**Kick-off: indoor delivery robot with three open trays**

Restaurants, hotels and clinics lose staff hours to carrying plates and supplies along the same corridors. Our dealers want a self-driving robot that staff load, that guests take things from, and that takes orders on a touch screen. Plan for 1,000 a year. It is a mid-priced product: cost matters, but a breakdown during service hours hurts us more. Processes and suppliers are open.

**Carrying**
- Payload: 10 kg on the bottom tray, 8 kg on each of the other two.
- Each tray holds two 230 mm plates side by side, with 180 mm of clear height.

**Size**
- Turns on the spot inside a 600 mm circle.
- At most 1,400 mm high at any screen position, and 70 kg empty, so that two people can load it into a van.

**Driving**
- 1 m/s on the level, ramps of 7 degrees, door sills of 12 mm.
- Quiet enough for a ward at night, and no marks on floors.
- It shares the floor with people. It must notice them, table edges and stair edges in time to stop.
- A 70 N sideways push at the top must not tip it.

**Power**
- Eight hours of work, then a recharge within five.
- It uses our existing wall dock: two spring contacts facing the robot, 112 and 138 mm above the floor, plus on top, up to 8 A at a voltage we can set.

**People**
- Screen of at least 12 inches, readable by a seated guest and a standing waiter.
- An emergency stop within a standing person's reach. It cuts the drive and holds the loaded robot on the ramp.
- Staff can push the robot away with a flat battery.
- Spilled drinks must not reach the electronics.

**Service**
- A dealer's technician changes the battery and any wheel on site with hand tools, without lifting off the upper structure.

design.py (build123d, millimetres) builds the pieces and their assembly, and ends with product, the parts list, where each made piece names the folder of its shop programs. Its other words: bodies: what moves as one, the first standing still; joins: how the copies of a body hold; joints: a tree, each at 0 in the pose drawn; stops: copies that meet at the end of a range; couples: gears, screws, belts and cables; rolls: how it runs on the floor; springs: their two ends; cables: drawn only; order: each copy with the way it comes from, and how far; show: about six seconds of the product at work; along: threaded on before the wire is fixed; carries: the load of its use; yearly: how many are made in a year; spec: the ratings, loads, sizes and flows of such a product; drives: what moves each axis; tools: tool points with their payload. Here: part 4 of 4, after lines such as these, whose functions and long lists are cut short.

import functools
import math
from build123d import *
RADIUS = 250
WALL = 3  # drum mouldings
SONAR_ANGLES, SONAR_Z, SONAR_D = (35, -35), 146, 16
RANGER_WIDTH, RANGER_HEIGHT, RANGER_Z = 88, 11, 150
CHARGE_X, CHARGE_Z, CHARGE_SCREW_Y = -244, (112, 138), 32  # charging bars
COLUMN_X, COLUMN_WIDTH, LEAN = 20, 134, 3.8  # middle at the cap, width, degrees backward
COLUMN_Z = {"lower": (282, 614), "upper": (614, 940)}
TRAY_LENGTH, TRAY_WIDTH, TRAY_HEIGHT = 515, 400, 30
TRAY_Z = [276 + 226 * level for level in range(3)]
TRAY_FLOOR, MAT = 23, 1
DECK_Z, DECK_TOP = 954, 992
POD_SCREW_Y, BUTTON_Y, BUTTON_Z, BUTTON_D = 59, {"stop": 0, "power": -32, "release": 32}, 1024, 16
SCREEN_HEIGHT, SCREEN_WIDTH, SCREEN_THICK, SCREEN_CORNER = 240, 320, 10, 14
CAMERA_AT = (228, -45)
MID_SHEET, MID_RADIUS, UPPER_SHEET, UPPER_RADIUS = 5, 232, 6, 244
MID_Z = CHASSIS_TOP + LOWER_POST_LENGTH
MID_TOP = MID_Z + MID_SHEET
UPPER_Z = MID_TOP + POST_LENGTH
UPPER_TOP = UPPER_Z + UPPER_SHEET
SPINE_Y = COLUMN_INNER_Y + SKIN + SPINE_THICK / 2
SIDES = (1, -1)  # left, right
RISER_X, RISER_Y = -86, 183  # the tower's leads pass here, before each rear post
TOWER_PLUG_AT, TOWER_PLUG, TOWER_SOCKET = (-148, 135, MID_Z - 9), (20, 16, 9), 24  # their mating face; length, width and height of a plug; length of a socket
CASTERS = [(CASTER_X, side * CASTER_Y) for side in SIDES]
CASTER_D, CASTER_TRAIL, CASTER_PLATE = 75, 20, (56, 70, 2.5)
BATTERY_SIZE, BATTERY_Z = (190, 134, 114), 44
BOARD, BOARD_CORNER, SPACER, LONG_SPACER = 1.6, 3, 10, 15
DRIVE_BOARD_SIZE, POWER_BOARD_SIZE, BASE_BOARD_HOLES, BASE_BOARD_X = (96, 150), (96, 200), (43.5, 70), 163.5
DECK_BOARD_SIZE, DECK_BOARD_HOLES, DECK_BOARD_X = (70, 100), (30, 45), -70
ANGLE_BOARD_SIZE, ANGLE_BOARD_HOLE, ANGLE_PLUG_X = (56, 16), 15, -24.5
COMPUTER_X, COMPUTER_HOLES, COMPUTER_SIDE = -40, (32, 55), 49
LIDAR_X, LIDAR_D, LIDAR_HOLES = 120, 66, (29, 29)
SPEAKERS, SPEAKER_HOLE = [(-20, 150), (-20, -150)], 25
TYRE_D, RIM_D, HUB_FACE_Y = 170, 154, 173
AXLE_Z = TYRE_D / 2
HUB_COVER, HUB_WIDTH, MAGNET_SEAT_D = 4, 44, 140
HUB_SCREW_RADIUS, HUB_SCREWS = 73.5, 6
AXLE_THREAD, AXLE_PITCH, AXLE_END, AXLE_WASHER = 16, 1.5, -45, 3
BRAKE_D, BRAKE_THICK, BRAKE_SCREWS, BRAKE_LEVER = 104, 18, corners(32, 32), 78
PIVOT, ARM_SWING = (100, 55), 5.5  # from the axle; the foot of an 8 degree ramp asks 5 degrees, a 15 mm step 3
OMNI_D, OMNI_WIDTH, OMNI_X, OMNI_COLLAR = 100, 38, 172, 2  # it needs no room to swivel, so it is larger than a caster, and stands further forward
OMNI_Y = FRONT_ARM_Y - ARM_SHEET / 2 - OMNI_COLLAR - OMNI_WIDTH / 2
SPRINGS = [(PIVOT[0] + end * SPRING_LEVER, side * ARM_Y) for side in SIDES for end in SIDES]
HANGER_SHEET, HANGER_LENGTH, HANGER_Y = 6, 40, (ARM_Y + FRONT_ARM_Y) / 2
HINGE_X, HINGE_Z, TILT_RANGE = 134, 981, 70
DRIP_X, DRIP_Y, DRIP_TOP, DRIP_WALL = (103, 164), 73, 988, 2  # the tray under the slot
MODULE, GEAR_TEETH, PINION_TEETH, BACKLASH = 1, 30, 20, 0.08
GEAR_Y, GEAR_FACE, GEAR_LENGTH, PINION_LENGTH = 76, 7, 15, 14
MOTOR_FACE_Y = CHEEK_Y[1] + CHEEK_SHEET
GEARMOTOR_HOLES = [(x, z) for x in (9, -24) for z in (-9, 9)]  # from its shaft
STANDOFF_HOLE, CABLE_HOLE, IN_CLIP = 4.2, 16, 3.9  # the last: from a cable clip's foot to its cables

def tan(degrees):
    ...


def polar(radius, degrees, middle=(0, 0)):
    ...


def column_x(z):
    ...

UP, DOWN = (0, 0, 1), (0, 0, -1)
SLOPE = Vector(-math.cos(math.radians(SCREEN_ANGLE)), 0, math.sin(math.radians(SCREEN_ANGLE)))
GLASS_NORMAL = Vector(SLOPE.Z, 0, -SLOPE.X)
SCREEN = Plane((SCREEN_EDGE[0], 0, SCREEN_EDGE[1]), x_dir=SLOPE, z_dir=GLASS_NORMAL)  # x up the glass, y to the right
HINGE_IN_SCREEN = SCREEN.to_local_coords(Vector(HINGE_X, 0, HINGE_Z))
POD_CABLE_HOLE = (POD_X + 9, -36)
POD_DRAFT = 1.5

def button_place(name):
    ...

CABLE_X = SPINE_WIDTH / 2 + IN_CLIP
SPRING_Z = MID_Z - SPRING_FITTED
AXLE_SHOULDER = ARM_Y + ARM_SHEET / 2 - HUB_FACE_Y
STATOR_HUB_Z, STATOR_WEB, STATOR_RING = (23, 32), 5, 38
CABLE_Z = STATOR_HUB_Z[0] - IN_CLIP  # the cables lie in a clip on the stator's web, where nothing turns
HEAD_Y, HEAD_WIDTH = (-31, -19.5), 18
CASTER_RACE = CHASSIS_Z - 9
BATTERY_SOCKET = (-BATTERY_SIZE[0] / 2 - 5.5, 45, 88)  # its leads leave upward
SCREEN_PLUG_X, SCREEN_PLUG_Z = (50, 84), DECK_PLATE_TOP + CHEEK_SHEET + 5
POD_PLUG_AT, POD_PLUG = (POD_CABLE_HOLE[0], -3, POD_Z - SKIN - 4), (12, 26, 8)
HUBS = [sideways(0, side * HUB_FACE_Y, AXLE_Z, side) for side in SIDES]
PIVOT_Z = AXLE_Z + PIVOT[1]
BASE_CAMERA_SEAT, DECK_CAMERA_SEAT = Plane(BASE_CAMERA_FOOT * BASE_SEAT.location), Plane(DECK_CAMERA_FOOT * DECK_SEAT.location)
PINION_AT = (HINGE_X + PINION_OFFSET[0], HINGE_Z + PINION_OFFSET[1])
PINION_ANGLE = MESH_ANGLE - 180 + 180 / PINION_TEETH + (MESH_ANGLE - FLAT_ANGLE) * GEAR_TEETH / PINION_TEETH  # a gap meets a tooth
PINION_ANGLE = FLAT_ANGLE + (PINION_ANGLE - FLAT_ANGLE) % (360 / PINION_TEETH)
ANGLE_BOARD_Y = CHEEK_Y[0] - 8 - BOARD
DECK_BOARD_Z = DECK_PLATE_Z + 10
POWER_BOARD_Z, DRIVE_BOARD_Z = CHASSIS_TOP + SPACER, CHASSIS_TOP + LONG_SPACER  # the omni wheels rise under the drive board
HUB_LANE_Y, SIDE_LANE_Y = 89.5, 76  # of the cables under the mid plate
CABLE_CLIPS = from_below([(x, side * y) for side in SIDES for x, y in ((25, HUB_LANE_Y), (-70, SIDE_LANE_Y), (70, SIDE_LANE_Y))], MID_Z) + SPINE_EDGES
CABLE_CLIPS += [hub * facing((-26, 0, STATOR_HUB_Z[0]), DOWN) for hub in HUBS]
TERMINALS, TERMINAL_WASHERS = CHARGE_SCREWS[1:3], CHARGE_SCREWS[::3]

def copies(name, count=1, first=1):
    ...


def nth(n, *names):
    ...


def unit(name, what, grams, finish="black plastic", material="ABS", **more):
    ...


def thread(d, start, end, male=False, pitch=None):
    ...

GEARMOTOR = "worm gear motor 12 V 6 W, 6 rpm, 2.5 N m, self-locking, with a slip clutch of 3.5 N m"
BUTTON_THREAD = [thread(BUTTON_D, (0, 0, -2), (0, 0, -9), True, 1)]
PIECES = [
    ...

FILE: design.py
    unit("Stop button", "emergency stop button 16 mm, twist release, 2 NC, 30 V 2 A, IP65", 18, "red plastic", threads=BUTTON_THREAD),
    unit("Power button", "momentary push button switch 16 mm, 30 V 1 A, IP65", 10, "stainless steel", "stainless steel 304", threads=BUTTON_THREAD),
    unit("Release button", "momentary push button switch 16 mm, 30 V 2 A, IP65", 10, "stainless steel", "stainless steel 304", threads=BUTTON_THREAD),
    unit("Button nut", "panel nut M16x1", 2, "nickel", "brass C360", threads=[thread(BUTTON_D, (0, 0, 0), (0, 0, 3), pitch=1)]),
    unit("Tilt motor", GEARMOTOR, 160, "zinc steel", "zinc", threads=[thread(3, (x, y, 0), (x, y, 7)) for x, y in GEARMOTOR_HOLES]), unit("Tilt motor shaft", GEARMOTOR, 6, "steel", "steel C45"),
]
HANDS = {1: "left", 2: "right"}
CASTER_NAMES = [f"{hand} caster" for hand in HANDS.values()]
STATOR_CLIPS = dict(zip(HANDS, copies("Cable clip", 2, len(CABLE_CLIPS) - 1)))


def pair(name, n):
    return copies(name, 2, 2 * n - 1)


def wheel_joins(n):
    return [[*nth(n, "Stator", "Axle"), "press"], [*nth(n, "Encoder head", "Stator"), "glue"], [STATOR_CLIPS[n], f"Stator-{n}", "glue"],
            [*nth(n, "Cover bearing outer ring", "Hub cover"), "press"], [*nth(n, "Bearing outer ring", "Hub shell"), "press"], [*nth(n, "Rotor", "Hub shell"), "glue"], [*nth(n, "Tyre", "Hub shell"), "overmould"],
            [*nth(n, "Shaft seal", "Hub cover"), "press"], [*nth(n, "Encoder ring", "Hub shell"), "glue"], *[[bush, plate, "press"] for bush, plate in zip(pair("Arm bush", n), nth(n, "Arm cheek", "Front arm"))],
            *[[plate, f"Pivot tube-{n}", "weld"] for plate in nth(n, "Arm cheek", "Front arm")],  # MIG, a fillet all round
            [*nth(n, "Pin clip", "Pivot pin"), "snap"]]


def put(names, way=UP, travel=60):
    return {"put": [names] if isinstance(names, str) else names, "from": list(way), "travel": travel}


def first(name):
    return {"put": [name]}


def group(name, *steps):
    return {"group": name, "steps": list(steps)}


def hub_motor(n, side):
    """Bearings and encoder ring go into shell and cover on the bench; both then slide onto the axle."""
    out, inward, hand = (0, side, 0), (0, -side, 0), HANDS[n]
    return [
        group(f"{hand} hub", first(f"Hub shell-{n}"), {"put": [f"Tyre-{n}"], "in_place": "poured"},  # the tyre is vulcanised round the primed shell
              put(nth(n, "Bearing inner ring", "Bearing outer ring"), inward), put(f"Encoder ring-{n}", inward), put(f"Rotor-{n}", inward)),
        group(f"{hand} hub cover", first(f"Hub cover-{n}"), put(nth(n, "Cover bearing inner ring", "Cover bearing outer ring"), out), put(f"Shaft seal-{n}", inward)),
        group(f"{hand} motor", first(f"Axle-{n}"), put(f"Stator-{n}", out), put(f"Encoder head-{n}", inward), put(STATOR_CLIPS[n], inward), put(f"@{hand} hub", out), put(f"@{hand} hub cover", inward, 80),
              put(copies("Hub screw", HUB_SCREWS, HUB_SCREWS * (n - 1) + 1), inward, 20), put(nth(n, "Brake", "Brake disc"), inward)),
    ]


def rocker_steps(n, side):
    """The rocker is lowered into its hanger with its motor; its omni wheel follows from below."""
    out, inward, bushes = (0, side, 0), (0, -side, 0), pair("Arm bush", n)
    return [*hub_motor(n, side),
            group(f"{HANDS[n]} rocker", first(f"Arm cheek-{n}"), put(f"Pivot tube-{n}", inward, 20), put(f"Front arm-{n}", inward, 20), put(bushes[0], out, 20), put(bushes[1], inward, 20),
                  put(f"@{HANDS[n]} motor", out, 40), put(copies("Brake screw", 4, 4 * n - 3), inward, 25), put(f"Axle washer-{n}", inward, 20), put(f"Axle nut-{n}", inward, 20)),
            put(f"@{HANDS[n]} rocker", UP, 180), put(f"Pivot pin-{n}", out, 100), put(f"Pin clip-{n}", UP, 25), put(nth(n, "Omni axle", "Omni wheel"), DOWN, 110), put(f"Omni screw-{n}", out, 25)]


def camera_group(n, name, seat):
    return group(name.lower(), first(f"{name} bracket-1"), put(f"{name}-1", tuple(seat.z_dir), 20), put(pair("Camera screw", n), tuple(-seat.z_dir), 20))


def button_steps(n, name):
    """The nut goes in behind the button, and is turned by a spanner through the pod's open underside."""
    return [put(f"{name} button-1", (-1, 0, tan(POD_DRAFT)), 30), {"put": [f"Button nut-{n}"], "path": [[17.5, 0, -17.5 * tan(POD_DRAFT)], [0, 0, -50]]}]


def column_steps(n, side):
    hand, out, inward = HANDS[n].title(), (0, side, 0), (0, -side, 0)
    return [*[put(f"{hand} {part} lining-1", inward) for part in COLUMN_Z], put(copies("Lining screw", 3, 3 * n - 2), inward, 20),
            *[put(f"{hand} {part} cover-1", out) for part in COLUMN_Z], put(copies("Cover screw", 8, 8 * n - 7), inward, 20)]


def tray_steps(n):
    brackets = copies("Bottom bracket", 2) if n == 1 else pair("Tray bracket", n - 1)
    return [*[put(name, (0, -side, 0), 50) for bracket, screw_name, side in zip(brackets, pair("Bracket fixing screw", n), SIDES) for name in (bracket, screw_name)],
            group(f"carrier {n}", first(f"Tray carrier-{n}"), put(copies("Tray nut", 4, 4 * n - 3), DOWN, 10)),
            {"put": [f"@carrier {n}"], "path": [[0, 0, 55], [460, 0, 0]]},  # the brackets' flares lead it down onto their ledges
            *[put(copies("Bracket screw", 2, 4 * n - 3 + 2 * k), (0, -side, 0), 45) for k, side in enumerate(SIDES)],
            {"put": [f"Tray-{n}"], "path": [[0, 0, 60], [520, 0, 0]]}, put(copies("Tray screw", 4, 4 * n - 3), UP, 35), {"put": [f"Tray mat-{n}"], "path": [[0, 0, 30], [520, 0, 0]]}]


FORWARD, BACK, LEFT, RIGHT = (1, 0, 0), (-1, 0, 0), (0, 1, 0), (0, -1, 0)
ALONG_COLUMNS, OUT_OF_GLASS, BEHIND_GLASS = (-tan(LEAN), 0, 1), tuple(GLASS_NORMAL), tuple(-GLASS_NORMAL)
ORDER = [
    first("Chassis-1"), put(copies("Lower post", 4)), put(copies("Post screw", 4), DOWN, 30), put(copies("Hanger", 2)), put(copies("Hanger screw", 8), UP, 60),
    *rocker_steps(1, 1), *rocker_steps(2, -1), *[put(nth(n, "Caster plate", "Caster fork", "Caster wheel"), DOWN) for n in HANDS], put(copies("Caster screw", 8), DOWN, 100),
    put(copies("Panel bracket", 2), DOWN), put(copies("Panel bracket screw", 4), DOWN, 30),
    group("strap", first("Battery strap-1"), put("Battery pad-1", DOWN, 70)), put("@strap", UP, 80), put(copies("Cradle screw", 2, 5), UP, 20),
    put(copies("Spacer", 4) + copies("Long spacer", 4), UP, 20), put(["Drive board-1", "Power board-1"]), put(copies("Board screw", 8), UP, 20),
    put(copies("Spring seat", 4), UP, 20), put(copies("Rocker spring", 4), UP, 20), camera_group(1, "Base camera", BASE_CAMERA_SEAT),
    group("mid deck", first("Mid plate-1"), put(copies("Buffer", 4), DOWN, 15), put(copies("Tower socket", 2), DOWN, 15), put(copies("Cable clip", 6), DOWN, 15), put(copies("Post", 4)), put(copies("Post screw", 4, 5), DOWN, 30),
          put(copies("Spacer", 4, 5), UP, 20), put(["Lidar-1", "Navigation computer-1"]), put(copies("Unit screw", 8), UP, 50), put("@base camera"), put(copies("Camera bracket screw", 2), UP, 20)),
    put("@mid deck"), put(copies("Post screw", 4, 9), UP, 30),  # these draw the plate down by the springs' last 7
    group("battery", first("Battery cradle-1"), put("Battery-1")), put("@battery", DOWN, 170), put(copies("Cradle screw", 4), DOWN, 50),
    put("Skirt-1", DOWN, 100), put(copies("Skirt screw", 6), DOWN, 60),
    group("drum", first("Drum shell-1"), put("Bevel window-1", UP, 20)), put("@drum", UP, 190), put(copies("Shell screw", 4), UP, 40),
    group("light ring", first("Ring pan-1"), put("Light ring-1")), group("deck floor", first("Deck floor-1"), put("Deck window-1", FORWARD, 40), put("Panel key-1", DOWN, 20)),
    group("hinge", first("Hinge bracket-1"), put("Motor cheek-1", LEFT, 20), put(copies("Angle standoff", 2), LEFT, 20), put("Hinge bush-1", LEFT, 20), put("Journal bush-1", RIGHT, 20), put(["Tilt motor-1", "Tilt motor shaft-1"], LEFT, 30),
          put(copies("Motor screw", 4), RIGHT, 20), put("Pinion-1", RIGHT, 30), put("Pinion set screw-1", (polar(1, PINION_ANGLE)[0], 0, polar(1, PINION_ANGLE)[1]), 20), put("Tilt gear-1", RIGHT, 30),
          put("Hinge shaft-1", RIGHT, 200), put("Hinge clip-1", UP, 25), put("Gear set screw-1", UP, 25), put("Angle magnet-1", RIGHT, 20), put("Angle board-1", RIGHT, 20), put(copies("Angle board screw", 2), RIGHT, 20)),
    camera_group(2, "Deck camera", DECK_CAMERA_SEAT),
    group("deck frame", first("Deck plate-1"), put(copies("Deck standoff", 4), DOWN, 20), put("Deck board-1"), put(copies("Board screw", 4, 9), UP, 20), put(copies("Speaker", 2)),
          put(copies("Deck unit screw", 4), UP, 25), put("@deck camera"), put(copies("Camera bracket screw", 2, 3), UP, 25)),
    group("deck", first("Deck shell-1"), put(copies("Deck insert", 8), DOWN, 20), put("Grommet-3", UP, 15)),
    group("pod", first("Pod-1"), *button_steps(1, "Stop"), *button_steps(2, "Power"), *button_steps(3, "Release"), put("Pod plug-1", DOWN)),
    group("screen", first("Screen frame-1"), put("Interaction computer-1", BEHIND_GLASS, 20), put(copies("Computer screw", 4), BEHIND_GLASS, 20), put("Screen back-1", BEHIND_GLASS, 30),
          put(copies("Back screw", 4), BEHIND_GLASS, 20), put("Screen camera-1", OUT_OF_GLASS, 20), put(copies("Neck", 2), tuple(-SLOPE), 40), put(copies("Tongue screw", 6), OUT_OF_GLASS, 20),
          put("Display tape-1", OUT_OF_GLASS, 20), put("Display-1", OUT_OF_GLASS, 20)),
    group("tower", first("Upper plate-1"), put(copies("Grommet", 2), UP, 15), {"put": ["LED strip-1"], "in_place": "wound"}, put(copies("Spine", 2)), put(copies("Spine screw", 8), DOWN, 30),
          put(copies("Cable clip", 4, 7), (-1, 0, -tan(LEAN)), 15), put("@light ring", DOWN), put(copies("Pan screw", 4), UP, 30), put("Cap-1", ALONG_COLUMNS, 720), put(copies("Shell screw", 4, 5), UP, 40),
          *column_steps(1, 1), *column_steps(2, -1), *tray_steps(2), put("@deck floor", ALONG_COLUMNS, 30), put("@deck frame"), put(copies("Spine screw", 8, 9), UP, 30),
          put("Drip tray-1"), put("@hinge"), put(copies("Hinge screw", 4), UP, 40), put("Screen plug-1"), put("@deck", UP, 90), put(copies("Deck screw", 8), DOWN, 20),
          put("@pod", UP, 30), put(copies("Pod screw", 2), UP, 75), put("Drip cup-1", DOWN, 30), put(copies("Cup screw", 2), DOWN, 40), *tray_steps(3), put("Hinge cover-1", UP, 30), put(copies("Hinge cover screw", 4), UP, 25), put("@screen"), put(copies("Neck screw", 4), UP, 40)),
    put("@tower"), put(copies("Post screw", 4, 13), UP, 50), put(copies("Blanking plug", 4), UP, 15), *tray_steps(1),  # the tower is wired and tested aside
    {"put": copies("Tower plug", 2), "path": [[10, 0, 0], [0, 0, -14], [-140, 0, 0]]},  # by hand, before the rear panel goes on
    group("front panel", first("Front panel-1"), put("Range sensor-1", FORWARD, 30), *[put(f"Sonar-{n}", (*polar(1, angle), 0), 30) for n, angle in enumerate(SONAR_ANGLES, 1)]),
    group("rear panel", first("Rear panel-1"), put(copies("Charging bar", 2), BACK, 20), put(copies("Terminal sleeve", 4), FORWARD, 20), put(copies("Ring terminal", 2) + copies("Terminal washer", 2), FORWARD, 20),
          put(copies("Terminal screw", 4), FORWARD, 20)),
    put("@front panel", FORWARD, 180), put(copies("Panel screw", 2), FORWARD, 25), put("@rear panel", BACK, 240), put(copies("Panel screw", 2, 3), BACK, 25),
]

# ---------------------------------------------------------------- wiring
SOCKETS = {  # where each plug sits on its board
    "power": {"battery": (34, 42), "gauge": (30, 57), "charger": (-16, 21), "drive": (34, -42), "computer": (-32, 52), "bus": (-16, 52), "link": (12, 92), "left brake": (34, 92), "right brake": (34, -92),
              "deck": (-31, -54), "ring": (-32, -92), "stop": (-15, -92), "button": (0, -92), "release": (13, -92)},
    "drive": {"supply": (-36, 0), "left motor": (-37, 40), "right motor": (-37, -40), "left sensors": (-24, 68), "right sensors": (-24, -68),
              "link": (2, 68), "left sonar": (42, 54), "right sonar": (42, -54), "ranger": (42, 26)},
    "deck": {"supply": (-15, 43), "left speaker": (12, 45), "right speaker": (12, -45), "motor": (28, 28), "screen": (30, -2), "angle": (30, -28)},
}
BOARD_AT = {"power": (-BASE_BOARD_X, POWER_BOARD_Z), "drive": (BASE_BOARD_X, DRIVE_BOARD_Z), "deck": (DECK_BOARD_X, DECK_BOARD_Z)}
PORT_Z, LANE_Z, DECK_RUN_Z, IN_BACK = MID_TOP + 8.5, MID_Z - IN_CLIP, DECK_BOARD_Z + BOARD + 2.5, -SCREEN_THICK - 4
PORTS = {"supply": -26, "bus": -10, "tower": 10, "sensor": 26}  # along each short side of the navigation computer


def socket(board, name, z=None):
    (x, y), (board_x, board_z) = SOCKETS[board][name], BOARD_AT[board]
    return (board_x + x, y, z or board_z + BOARD + 2.5)


def plugged(board, name, z):
    """From an upright socket up to that height."""
    return [socket(board, name), socket(board, name, z)]


def bent(points, radius, body="frame"):
    """The points and directions of a run with round bends at its corners."""
    points = [Vector(p) for p in points]
    ways = [(b - a).normalized() for a, b in zip(points, points[1:])]
    marks = [(points[0], ways[0])]
    for corner, before, after in zip(points[1:], ways, ways[1:]):
        reach = radius * tan(before.get_angle(after) / 2)
        marks += [(corner - before * reach, before), (corner + after * reach, after)]
    marks.append((points[-1], ways[-1]))
    kept = [mark for mark, last in zip(marks, [None] + marks) if not last or (mark[0] - last[0]).dot(mark[1]) > 0.5]
    return [[body, [round(v, 2) for v in point], [round(v, 3) for v in way]] for point, way in kept]


def cable(d, points, before=(), after=(), colour="black"):
    return {"d": d, "finish": f"{colour} rubber", "through": [*before, *bent(points, 3.6 * d), *after]}


def in_tower_plug(side, x, lane):
    """So far before the mating face; lane: across and up from its middle."""
    return (TOWER_PLUG_AT[0] + x, side * (TOWER_PLUG_AT[1] + lane[0]), TOWER_PLUG_AT[2] + lane[1])


def into_tower_socket(side, lane, reach):
    return [in_tower_plug(side, -TOWER_SOCKET - x, lane) for x in (reach, 0)]


def from_tower_plug(side, lane, riser):
    """To the foot of the riser, with the slack that lets the plug be handled."""
    return [*[in_tower_plug(side, TOWER_PLUG[0] + x, lane) for x in (0, 26 - lane[0])], (RISER_X + riser[0], side * (RISER_Y + riser[1]), MID_Z - 16)]


def up_tower(side, lane, shift):
    """From the tower's plug through a shroud, under the cap and up behind the spine, to the deck."""
    under_cap, in_deck = UPPER_TOP + 12, DECK_TOP - 14
    return [*from_tower_plug(side, lane, (0, shift)), (RISER_X, side * (RISER_Y + shift), under_cap), *[(column_x(z) - CABLE_X, side * (SPINE_Y + shift), z) for z in (under_cap, in_deck)]]


def from_computer(side, port, out):
    """Straight out of a port."""
    return [(COMPUTER_X + PORTS[port], side * y, PORT_Z) for y in (COMPUTER_SIDE, COMPUTER_SIDE + out)]


def computer_to_tower(side, colour):
    """Back over the mid plate, and down through its window."""
    lane, over, under = TOWER_LANES["data"], PORT_Z + 5, MID_Z - 6
    return cable(3, [*from_computer(side, "tower", 32), (-165, side * (COMPUTER_SIDE + 32), over), (-165, side * 40, over), (-165, side * 40, under), (-184, side * 100, under), *into_tower_socket(side, lane, 12)], colour=colour)


def power_to_tower(plug, d, z, colour):
    return cable(d, [*plugged("power", plug, z), *into_tower_socket(-1, TOWER_LANES[plug], 22)], colour=colour)


def pod_lead():
    """Eight cores for the three buttons. The pod can be lifted 40 off the deck on it."""
    (x, y), z = POD_CABLE_HOLE, DECK_RUN_Z + 5
    return cable(4.5, [*up_tower(-1, TOWER_LANES["supply"], 1.8), (-110, -195, z), (-135, -130, z), (x, y, z), (x, y, POD_PLUG_AT[2]), (x, POD_PLUG_AT[1] - POD_PLUG[1] / 2, POD_PLUG_AT[2])], colour="yellow")


def button_lead(button, lane, colour):
    """From the pod's plug to the back of a button."""
    x, y, z = POD_PLUG_AT[0] + 3 * lane, POD_PLUG_AT[1] + POD_PLUG[1] / 2, POD_PLUG_AT[2]
    back = (button_place(button) * Pos(0, 0, -19.5)).position
    return cable(2.5, [(x, y, z), (x, 46, z), (x, 46, BUTTON_Z), (x, back.Y + 3, BUTTON_Z), back] if lane >= 0 else [(x, y, z), (x, back.Y, z), (x, back.Y, BUTTON_Z + 6), back], colour=colour)


def battery_lead(pole, colour):
    """Its bend lies above the mated plug, in the mid plate's window."""
    x, y, z = socket("power", "battery")
    y, outlet = y - pole * POLE, BATTERY_SOCKET[0] + 2.5
    return cable(4.2, [(outlet, y, BATTERY_Z + BATTERY_SOCKET[2]), (outlet, y, OVER_PLUGS), (x, y, OVER_PLUGS), (x, y, z)], colour=colour)


def gauge_lead():
    outlet = (BATTERY_SOCKET[0] + 2.5, socket("power", "gauge")[1])
    return cable(2.5, [(*outlet, BATTERY_Z + BATTERY_SOCKET[2]), (*outlet, 150), *plugged("power", "gauge", 150)[::-1]], colour="blue")


def drive_lead(pole, colour):
    (x0, y0, z0), (x1, y1, z1), lane = socket("power", "drive"), socket("drive", "supply"), 2.2 * pole - SIDE_LANE_Y
    y0, y1 = y0 + pole * POLE, y1 + pole * POLE
    return cable(3.8, [(x0, y0, z0), (x0, y0, LANE_Z), (-100, lane, LANE_Z), (x1 - 3 * pole, lane, LANE_Z), (x1 - 3 * pole, -30, OVER_PLUGS), (x1, y1, OVER_PLUGS), (x1, y1, z1)], colour=colour)


def charging_lead(terminal, pole, colour):
    """Its loop lets the rear panel stand 150 off the robot while it is plugged in."""
    (y, z), (x1, y1, z1), x = terminal, socket("power", "charger"), CHARGE_X + WALL + 2.2
    way, y1, top = math.copysign(1, y), y1 + 2.5 * pole, 150 + 3 * pole
    return cable(2.5, [(x, y - way * 14, z), (x, way * 5, z), (x + 20, way * 5, top), (x + 20, -78, top), (x1, -78, top), (x1, y1, top), (x1, y1, z1)], colour=colour)


def into_screen():
    """A slack turn round the hinge shaft, between the necks, then through the frame's channel to the interaction computer."""
    turn_radius = HINGE_Z - UNDER_HINGE
    inside = [(HINGE_IN_SCREEN.X, HINGE_IN_SCREEN.Z + turn_radius), (-16, HINGE_IN_SCREEN.Z + turn_radius), (0, -6.5), (42, -6.5), (66, IN_BACK), (90, IN_BACK)]
    return [["screen", [HINGE_X + turn_radius, 0, HINGE_Z], [0, 0, 1]], *bent([SCREEN.from_local_coords((u, 0, w)) for u, w in inside], 20, "screen")]


def hub_cable(hand, hub, plug, d, across_slot, shift):
    """From the stator through its clip and the axle's slot, along the bore, up in a slack loop beside the battery, and forward through a clip to the drive board."""
    side, far_wall = math.copysign(1, hub.position.Y), 2.3
    in_motor = [(-STATOR_RING, across_slot, CABLE_Z), (far_wall, across_slot, CABLE_Z), (far_wall, across_slot, AXLE_END)]
    in_axle = bent([(hub * Pos(p)).position for p in in_motor], 13.5, f"{hand} rocker")
    x, y, z = in_axle[-1][1]
    loop, lane = [[f"{hand} rocker", [round(v, 2) for v in (x - 11, y - side * 15, z + 11)], [-0.707, 0, 0.707]]], side * (HUB_LANE_Y + shift)
    return cable(d, [(-10, lane, LANE_Z), (socket("drive", f"{hand} {plug}")[0], lane, LANE_Z), *plugged("drive", f"{hand} {plug}", LANE_Z)[::-1]], before=in_axle + loop)


def encoder_lead(hand, hub):
    """It joins the sensor cable at the stator's Hall board."""
    z = STATOR_HUB_Z[0] - 1
    return {"d": 1.2, "finish": "black rubber", "through": bent([(hub * Pos(p)).position for p in ((-HEAD_WIDTH / 2 - 3, -25, z), (-22, -25, z), (*polar(STATOR_RING, 200), z))], 5, f"{hand} rocker")}


def brake_lead(hand, side):
    (x, z), y, run = polar(BRAKE_D / 2, 120, (0, AXLE_Z)), side * (HUB_FACE_Y + AXLE_SHOULDER + 5), 142
    at_brake = [[f"{hand} rocker", [round(x, 2), y, round(z, 2)], [-0.866, 0, 0.5]]]
    return cable(2.5, [(-100, y, run), (socket("power", f"{hand} brake")[0], y, run), *plugged("power", f"{hand} brake", run)[::-1]], before=at_brake)


def deck_slack(y):
    """A loop on the deck plate, up to the screen's plug."""
    side = math.copysign(1, y)
    return [(0, side * 75, DECK_RUN_Z), (32, side * 75, DECK_RUN_Z), (32, y, SCREEN_PLUG_Z), (SCREEN_PLUG_X[0], y, SCREEN_PLUG_Z)]


def screen_pigtail():
    """It hangs lowest over the drip tray's spout, so that nothing runs along it to the plug."""
    return cable(3.5, [(SCREEN_PLUG_X[1], 0, SCREEN_PLUG_Z), (DRIP_X[0] + 5, 0, SCREEN_PLUG_Z), (HINGE_X - 8, 0, UNDER_HINGE), (HINGE_X, 0, UNDER_HINGE)], after=into_screen())


def in_screen(d, points):
    return {"d": d, "finish": "brown plastic", "through": bent([SCREEN.from_local_coords(p) for p in points], 3.6 * d, "screen")}


def speaker_lead(hand, speaker, shift, colour):
    (x, y), (plug_x, plug_y, z) = speaker, socket("deck", f"{hand} speaker")
    return cable(1.5, [(plug_x + shift, plug_y, z), (plug_x + shift, y * 0.6, z), (x + shift, y * 0.75, z + 3), (x + shift, y - math.copysign(12, y), z + 3)], colour=colour)


def sonar_cable(hand, angle):
    """Like the range sensor's, it has a loop that lets the front panel stand 120 off the robot while it is plugged in."""
    (x, y), side, plug_x = polar(RADIUS - 28, angle), math.copysign(1, angle), socket("drive", f"{hand} sonar")[0]
    loop = [(x, y, SONAR_Z), (120, y, SONAR_Z), (120, side * 105, SONAR_Z), (plug_x, side * 105, SONAR_Z)]
    return cable(2.5, [(*polar(RADIUS - 17, angle), SONAR_Z), *loop, *plugged("drive", f"{hand} sonar", SONAR_Z)[::-1]])


UNDER_HINGE = HINGE_Z - 14
TOWER_LANES = {"data": (-4.5, 2), "supply": (2, 1.5), "stop": (4, 2), "button": (1.5, -2), "release": (5, -2), "ring": (-2, -2.3)}
BASE_CAMERA_PORT, DECK_CAMERA_PORT = [seat.from_local_coords((0, -30, 4)) for seat in (BASE_CAMERA_SEAT, DECK_CAMERA_SEAT)]
POLE, POLES, OVER_PLUGS = 3.6, ((1, "red"), (-1, "black")), MID_Z + 2  # from the middle of an XT60 plug; plus and minus; height of their leads' bends
# Supply rails:
#   25.2 V, 30 A   battery, through the 30 A main fuse; charged at 8 A from the bars through a 10 A fuse and an ideal diode (0.2 W)
#   25.2 V, 24 A   drive rail at its peak, precharged and then closed by the stop relay: drive board (two bridges, 7 A rated and 16 A peak each)
#   25.2 V, 1 A    brakes, 0.48 A each: from the drive rail through a 2 A fuse and their switch, or through another 2 A fuse and the release button
#   25.2 V, 4 A    behind a 7 A fuse and the main transistor: both 12 V converters and, by the link lead, the drive board's logic, which a stop leaves on
#   12 V, 5 A      base converter, 2.7 A: navigation computer 1.3 A, its USB loads 0.6 A, light ring 0.6 A, relay coil and controller
#   12 V, 5 A      deck converter, 3 A, on doubled contacts of the tower's plug: deck board, amplifier, screen and, through a switch of its own, the tilt motor's 0.6 A
#   5 V            drive board, 1 A: encoders, Hall sensors, sonars, range sensor; deck board, 2 A: amplifier; lidar and cameras by USB
# All that goes up the tower parts at two plugs behind the rear panel. Left: the deck's supply and the screen's data. Right: buttons, light ring and deck camera.
# Loads:
#   hub motors, their Hall sensors and encoders   drive board, two cables through each hollow axle
#   brakes                                        power board, a lead each, with a 15 V clamp for a quick drop. Their springs apply them at a stop and at power off:
#                                                 13 N m together, against the 10 that the loaded robot asks on 8 degrees, where it drives at 0.5 m/s
#   tilt motor and angle sensor                   deck board, motor and angle leads; the worm holds the screen without power. The board reads the motor's
#                                                 current and reverses at 0.2 A over what lifting the screen asks at that angle, or at 0.2 A on the way down: under 80 N at the hinge cover
#   lidar, base camera, deck camera               navigation computer, USB leads; the base camera sees from 14 to 72 degrees up, the deck camera the floor from 0.23 to 3 m ahead
#   sonars and range sensor                       drive board inputs, which reach the navigation computer by CAN, over the link and bus leads
#   battery gauge and thermistor                  power board's controller, gauge lead; it also reads the pack's, the bars' and the drive rail's voltage
#   stop button                                   two channels, by the pod's lead. One breaks the relay's coil. The other feeds no load, and drops the bridges' enable and the
#                                                 switches of brakes and tilt motor within a millisecond. The controller reads both, finds a welded contact by the
#                                                 drive rail's voltage, and closes the relay again only after a reset on the screen
#   release button                                by the pod's lead; while it is held the battery lifts both brakes, on or off. Without a battery, each brake's lever does
#   power button                                  by the pod's lead; it starts the main transistor, which the controller then holds. At a second press, or at 5 % of the charge,
#                                                 that shuts the computers down and lets go, which keeps a reserve for the release; off, only charging and the release work
#   speakers                                      deck board, a pair of leads each
#   interaction computer                          deck board and navigation computer, whose leads join at the screen plug
#   display and screen camera                     interaction computer, flat flexible cables
CABLES = [
    *[lead(*pole) for lead in (battery_lead, drive_lead) for pole in POLES], gauge_lead(),
    *[charging_lead(terminal, *pole) for terminal, pole in zip(TERMINALS[::-1], POLES)],
    *[hub_cable(hand, hub, *run) for hand, hub in zip(HANDS.values(), HUBS) for run in (("motor", 4.4, 1.1, -2), ("sensors", 2.2, -2.3, 2))],
    *map(encoder_lead, HANDS.values(), HUBS), *map(brake_lead, HANDS.values(), SIDES),
    cable(3, [*plugged("power", "computer", PORT_Z), (-110, COMPUTER_SIDE + 16, PORT_Z), *from_computer(1, "supply", 16)[::-1]]),
    cable(3, [*plugged("power", "bus", PORT_Z), (-140, COMPUTER_SIDE + 24, PORT_Z), *from_computer(1, "bus", 24)[::-1]], colour="blue"),
    cable(4, [*plugged("power", "link", 150), (-100, SIDE_LANE_Y, LANE_Z), (100, SIDE_LANE_Y, LANE_Z), *plugged("drive", "link", 148)[::-1]], colour="blue"),
    cable(3, [*from_computer(1, "sensor", 16), (30, COMPUTER_SIDE + 16, PORT_Z), (30, 0, MID_TOP + SPACER + 6), (LIDAR_X - 40, 0, MID_TOP + SPACER + 6)]),
    cable(3, [*from_computer(-1, "sensor", 16), (30, -COMPUTER_SIDE - 16, PORT_Z), (50, -12, MID_TOP + 5), (165, -12, MID_TOP + 5), (175, -44, MID_TOP + 8), BASE_CAMERA_PORT + (0, -14, 0), BASE_CAMERA_PORT]),
    *[sonar_cable(hand, angle) for hand, angle in zip(HANDS.values(), SONAR_ANGLES)],
    cable(2.5, [(RADIUS - 14, -2, RANGER_Z), (222, -2, RANGER_Z), (222, -76, RANGER_Z), (222, -76, 130), (222, -10, 130), *plugged("drive", "ranger", 145)[::-1]]),
    computer_to_tower(1, "blue"), computer_to_tower(-1, "black"), cable(4, [*plugged("power", "deck", 157), (-188, -20, 157), *into_tower_socket(1, TOWER_LANES["supply"], 16)]),
    power_to_tower("stop", 3.4, 148, "yellow"), power_to_tower("button", 2.5, 142, "black"), power_to_tower("release", 2.5, 138, "black"), power_to_tower("ring", 2.5, 150, "black"),
    cable(2.5, [*from_tower_plug(-1, TOWER_LANES["ring"], (-4, 0)), (RISER_X - 4, -RISER_Y, UPPER_Z - 4), (*polar(UPPER_RADIUS, -110), UPPER_Z - 1.3)]),
    cable(4, [*up_tower(1, TOWER_LANES["supply"], 1.6), (socket("deck", "supply")[0], 198, DECK_RUN_Z), socket("deck", "supply")]),
    pod_lead(), button_lead("stop", 0, "yellow"), button_lead("power", 1, "black"), button_lead("release", -1, "black"),
    cable(3, [*up_tower(1, TOWER_LANES["data"], -2.3), (25, 185, DECK_RUN_Z + 7), (25, 130, DECK_RUN_Z + 7), (-10, 105, DECK_RUN_Z + 7), (-10, 40, DECK_RUN_Z), (32, 40, DECK_RUN_Z), (32, 2, SCREEN_PLUG_Z), (SCREEN_PLUG_X[0], 2, SCREEN_PLUG_Z)], colour="blue"),
    cable(3, [socket("deck", "screen"), (0, SOCKETS["deck"]["screen"][1], DECK_RUN_Z), *deck_slack(-2)]), screen_pigtail(),
    cable(3, [*up_tower(-1, TOWER_LANES["data"], -2.3), (25, -185, DECK_RUN_Z), (150, -120, DECK_RUN_Z), DECK_CAMERA_PORT + (-8, -34, 4), DECK_CAMERA_PORT + (0, -16, 0), DECK_CAMERA_PORT]),
    cable(2.5, [socket("deck", "motor"), (-15, SOCKETS["deck"]["motor"][1], DECK_RUN_Z), (15, MOTOR_FACE_Y + 12.5, DECK_RUN_Z), (PINION_AT[0] - 62, MOTOR_FACE_Y + 12.5, DECK_RUN_Z)], colour="red"),
    cable(2, [socket("deck", "angle"), (-15, SOCKETS["deck"]["angle"][1], DECK_RUN_Z), (30, ANGLE_BOARD_Y + 3, HINGE_Z), (HINGE_X + ANGLE_PLUG_X, ANGLE_BOARD_Y + 3, HINGE_Z)]),
    *[speaker_lead(hand, speaker, shift, colour) for hand, speaker in zip(HANDS.values(), SPEAKERS) for shift, colour in ((1.2, "red"), (-1.2, "black"))],
    in_screen(0.8, [(62, 40, -4.5), (62, 40, IN_BACK), (90, 40, IN_BACK)]),
    in_screen(0.8, [(CAMERA_AT[0] - 6, CAMERA_AT[1], -6), (200, CAMERA_AT[1], -6), (180, CAMERA_AT[1], IN_BACK), (160, CAMERA_AT[1], IN_BACK)]),
]

TRAY_LOADS = (10, 8, 8)  # kg, from the bottom up

product = {
    "name": "Temi GO three-tray delivery robot",
    "yearly": 1000,
    "pieces": {name: piece for entry in PIECES for name, piece in entry.items()},
    "bodies": {
        "frame": ["Chassis-1"],
        **{f"{hand} rocker": [*nth(n, "Arm cheek", "Front arm", "Pivot tube", "Omni axle", "Omni screw", "Axle", "Axle washer", "Axle nut", "Brake", "Stator", "Encoder head", "Bearing inner ring", "Cover bearing inner ring"),
                              *pair("Arm bush", n), *pair("Spring seat", n), *copies("Brake screw", 4, 4 * n - 3), STATOR_CLIPS[n]] for n, hand in HANDS.items()},
        **{f"{hand} omni wheel": [f"Omni wheel-{n}"] for n, hand in HANDS.items()},
        **{f"{hand} wheel": [*nth(n, "Hub shell", "Hub cover", "Tyre", "Rotor", "Shaft seal", "Encoder ring", "Brake disc", "Bearing outer ring", "Cover bearing outer ring"), *copies("Hub screw", HUB_SCREWS, HUB_SCREWS * (n - 1) + 1)] for n, hand in HANDS.items()},
        **{name: [f"Caster fork-{n}"] for n, name in enumerate(CASTER_NAMES, 1)},
        **{f"{name} wheel": [f"Caster wheel-{n}"] for n, name in enumerate(CASTER_NAMES, 1)},
        "screen": [*nth(1, "Screen frame", "Screen back", "Display", "Display tape", "Screen camera", "Interaction computer", "Hinge shaft", "Hinge clip", "Tilt gear", "Gear set screw", "Angle magnet"),
                   *copies("Neck", 2), *copies("Neck screw", 4), *copies("Tongue screw", 6), *copies("Computer screw", 4), *copies("Back screw", 4)],
        "pinion": nth(1, "Pinion", "Pinion set screw", "Tilt motor shaft"),
    },

    "joins": [
        *wheel_joins(1), *wheel_joins(2), [*nth(1, "Battery pad", "Battery strap"), "glue"], [*nth(1, "LED strip", "Upper plate"), "glue"],
        [*nth(1, "Bevel window", "Drum shell"), "glue"], [*nth(1, "Light ring", "Ring pan"), "glue"], *[[name, "Front panel-1", "glue"] for name in ("Range sensor-1", *copies("Sonar", 2))],
        *[[*nth(n, "Tray mat", "Tray"), "rests"] for n in (1, 2, 3)], [*nth(1, "Deck window", "Deck floor"), "glue"],
        *[[name, "Deck shell-1", "press"] for name in copies("Deck insert", 8)],  # knurled, and melted in with a hot tip
        *[[name, "Deck plate-1", "press"] for name in copies("Deck standoff", 4)], ["Grommet-3", "Deck shell-1", "press"], *[[name, f"Tray carrier-{n}", "press"] for n in (1, 2, 3) for name in copies("Tray nut", 4, 4 * n - 3)],
        *[[name, "Hinge bracket-1", "press"] for name in [*copies("Angle standoff", 2), "Hinge bush-1"]], ["Journal bush-1", "Motor cheek-1", "press"], [*nth(1, "Motor cheek", "Hinge bracket"), "weld"],
        [*nth(1, "Hinge clip", "Hinge shaft"), "snap"],
        [*nth(1, "Angle magnet", "Hinge shaft"), "glue"], [*nth(1, "Screen plug", "Hinge bracket"), "rests"], [*nth(1, "Pod plug", "Pod"), "glue"], [*nth(1, "Panel key", "Deck floor"), "glue"], [*nth(1, "Drip tray", "Deck floor"), "glue"],
        *[join for n in HANDS for join in ([f"Tower socket-{n}", "Mid plate-1", "glue"], [*nth(n, "Tower plug", "Tower socket"), "snap"])],
        *[[name, "Upper plate-1", "press"] for name in copies("Grommet", 2)], *[[name, "Cap-1", "press"] for name in copies("Blanking plug", 4)],
        *[[name, "Mid plate-1", "glue"] for name in copies("Cable clip", 6)], *[[name, f"Spine-{n}", "glue"] for n in HANDS for name in copies("Cable clip", 2, 2 * n + 5)],
        *[[*nth(1, name, "Screen frame"), "glue"] for name in ("Display tape", "Screen camera")], [*nth(1, "Display", "Display tape"), "glue"],
    ],
    "joints": [
        *[joint for hand, side in zip(HANDS.values(), SIDES) for joint in (
            {"name": f"{hand} suspension", "type": "hinge", "on": "frame", "moves": f"{hand} rocker", "at": [PIVOT[0], side * HANGER_Y, PIVOT_Z], "axis": [0, 1, 0], "range": [-ARM_SWING, ARM_SWING]},
            {"name": f"{hand} wheel", "type": "hinge", "on": f"{hand} rocker", "moves": f"{hand} wheel", "at": [0, side * (HUB_FACE_Y + (HUB_COVER + HUB_WIDTH) / 2), AXLE_Z], "axis": [0, 1, 0]},
            {"name": f"{hand} omni wheel", "type": "hinge", "on": f"{hand} rocker", "moves": f"{hand} omni wheel", "at": [OMNI_X, side * OMNI_Y, OMNI_D / 2], "axis": [0, 1, 0]})],
        *[joint for name, (x, y) in zip(CASTER_NAMES, CASTERS) for joint in (
            {"name": f"{name} swivel", "type": "hinge", "on": "frame", "moves": name, "at": [x, y, CASTER_RACE], "axis": [0, 0, 1]},
            {"name": f"{name} wheel", "type": "hinge", "on": name, "moves": f"{name} wheel", "at": [x - CASTER_TRAIL, y, CASTER_D / 2], "axis": [0, 1, 0]})],
        {"name": "screen tilt", "type": "hinge", "on": "frame", "moves": "screen", "at": [HINGE_X, 0, HINGE_Z], "axis": [0, 1, 0], "range": [0, TILT_RANGE]},
        {"name": "pinion", "type": "hinge", "on": "frame", "moves": "pinion", "at": [PINION_AT[0], GEAR_Y, PINION_AT[1]], "axis": [0, 1, 0]},
    ],
    "stops": [
        *[{"joint": f"{hand} suspension", "at": at, "between": [f"Arm cheek-{n}", buffer]} for n, hand in HANDS.items() for at, buffer in zip((-ARM_SWING, ARM_SWING), pair("Buffer", n))],
        {"joint": "screen tilt", "at": TILT_RANGE, "between": nth(1, "Neck", "Drip tray")},
    ],
    "springs": [{"copy": name, "from": [f"{'left' if y > 0 else 'right'} rocker", [x, y, SPRING_Z]], "to": ["frame", [x, y, MID_Z]]} for name, (x, y) in zip(copies("Rocker spring", 4), SPRINGS)],
    "couples": [{"follows": "pinion", "drive": "screen tilt", "ratio": -GEAR_TEETH / PINION_TEETH, "between": ["Pinion-1", "Tilt gear-1"]}],
    "drives": [
        *[{"joint": f"{hand} wheel", "by": nth(n, "Stator", "Rotor"), "rated": 6, "peak": 13.5, "speed": 675, "brake": True} for n, hand in HANDS.items()],  # at 7 and 16 A; 1 m/s
        {"joint": "screen tilt", "by": ["Tilt motor-1", "Tilt motor shaft-1"], "rated": 3.5, "peak": 5, "speed": 24},
    ],
    "rolls": {"along": [1, 0, 0], "wheels": [[f"{hand} {joint}", f"{piece}-{n}"] for joint, piece in (("wheel", "Tyre"), ("omni wheel", "Omni wheel"), ("caster wheel", "Caster wheel")) for n, hand in HANDS.items()]},
    "tools": [{"on": f"Tray-{n}", "at": [0, 0, z + TRAY_FLOOR], "payload_kg": load} for n, (z, load) in enumerate(zip(TRAY_Z, TRAY_LOADS), 1)],
    "carries": [{"on": [f"Tray-{n}"], "newtons": round(9.81 * load)} for n, load in enumerate(TRAY_LOADS, 1)],
    "cables": CABLES,
    "order": ORDER,
    "show": [
        {"light": True, "seconds": 0.4}, {"move": {"roll": 700}, "seconds": 2}, {"move": {"screen tilt": 50}, "seconds": 1.5},
        {"move": {"screen tilt": 0}, "seconds": 1.2}, {"move": {"roll": 1100}, "seconds": 1.2},
    ],
    "spec": {"size": [TRAY_LENGTH, 2 * RADIUS, 1150], "grams": 60000, "volts": 25.2, "run_hours": 8},
}
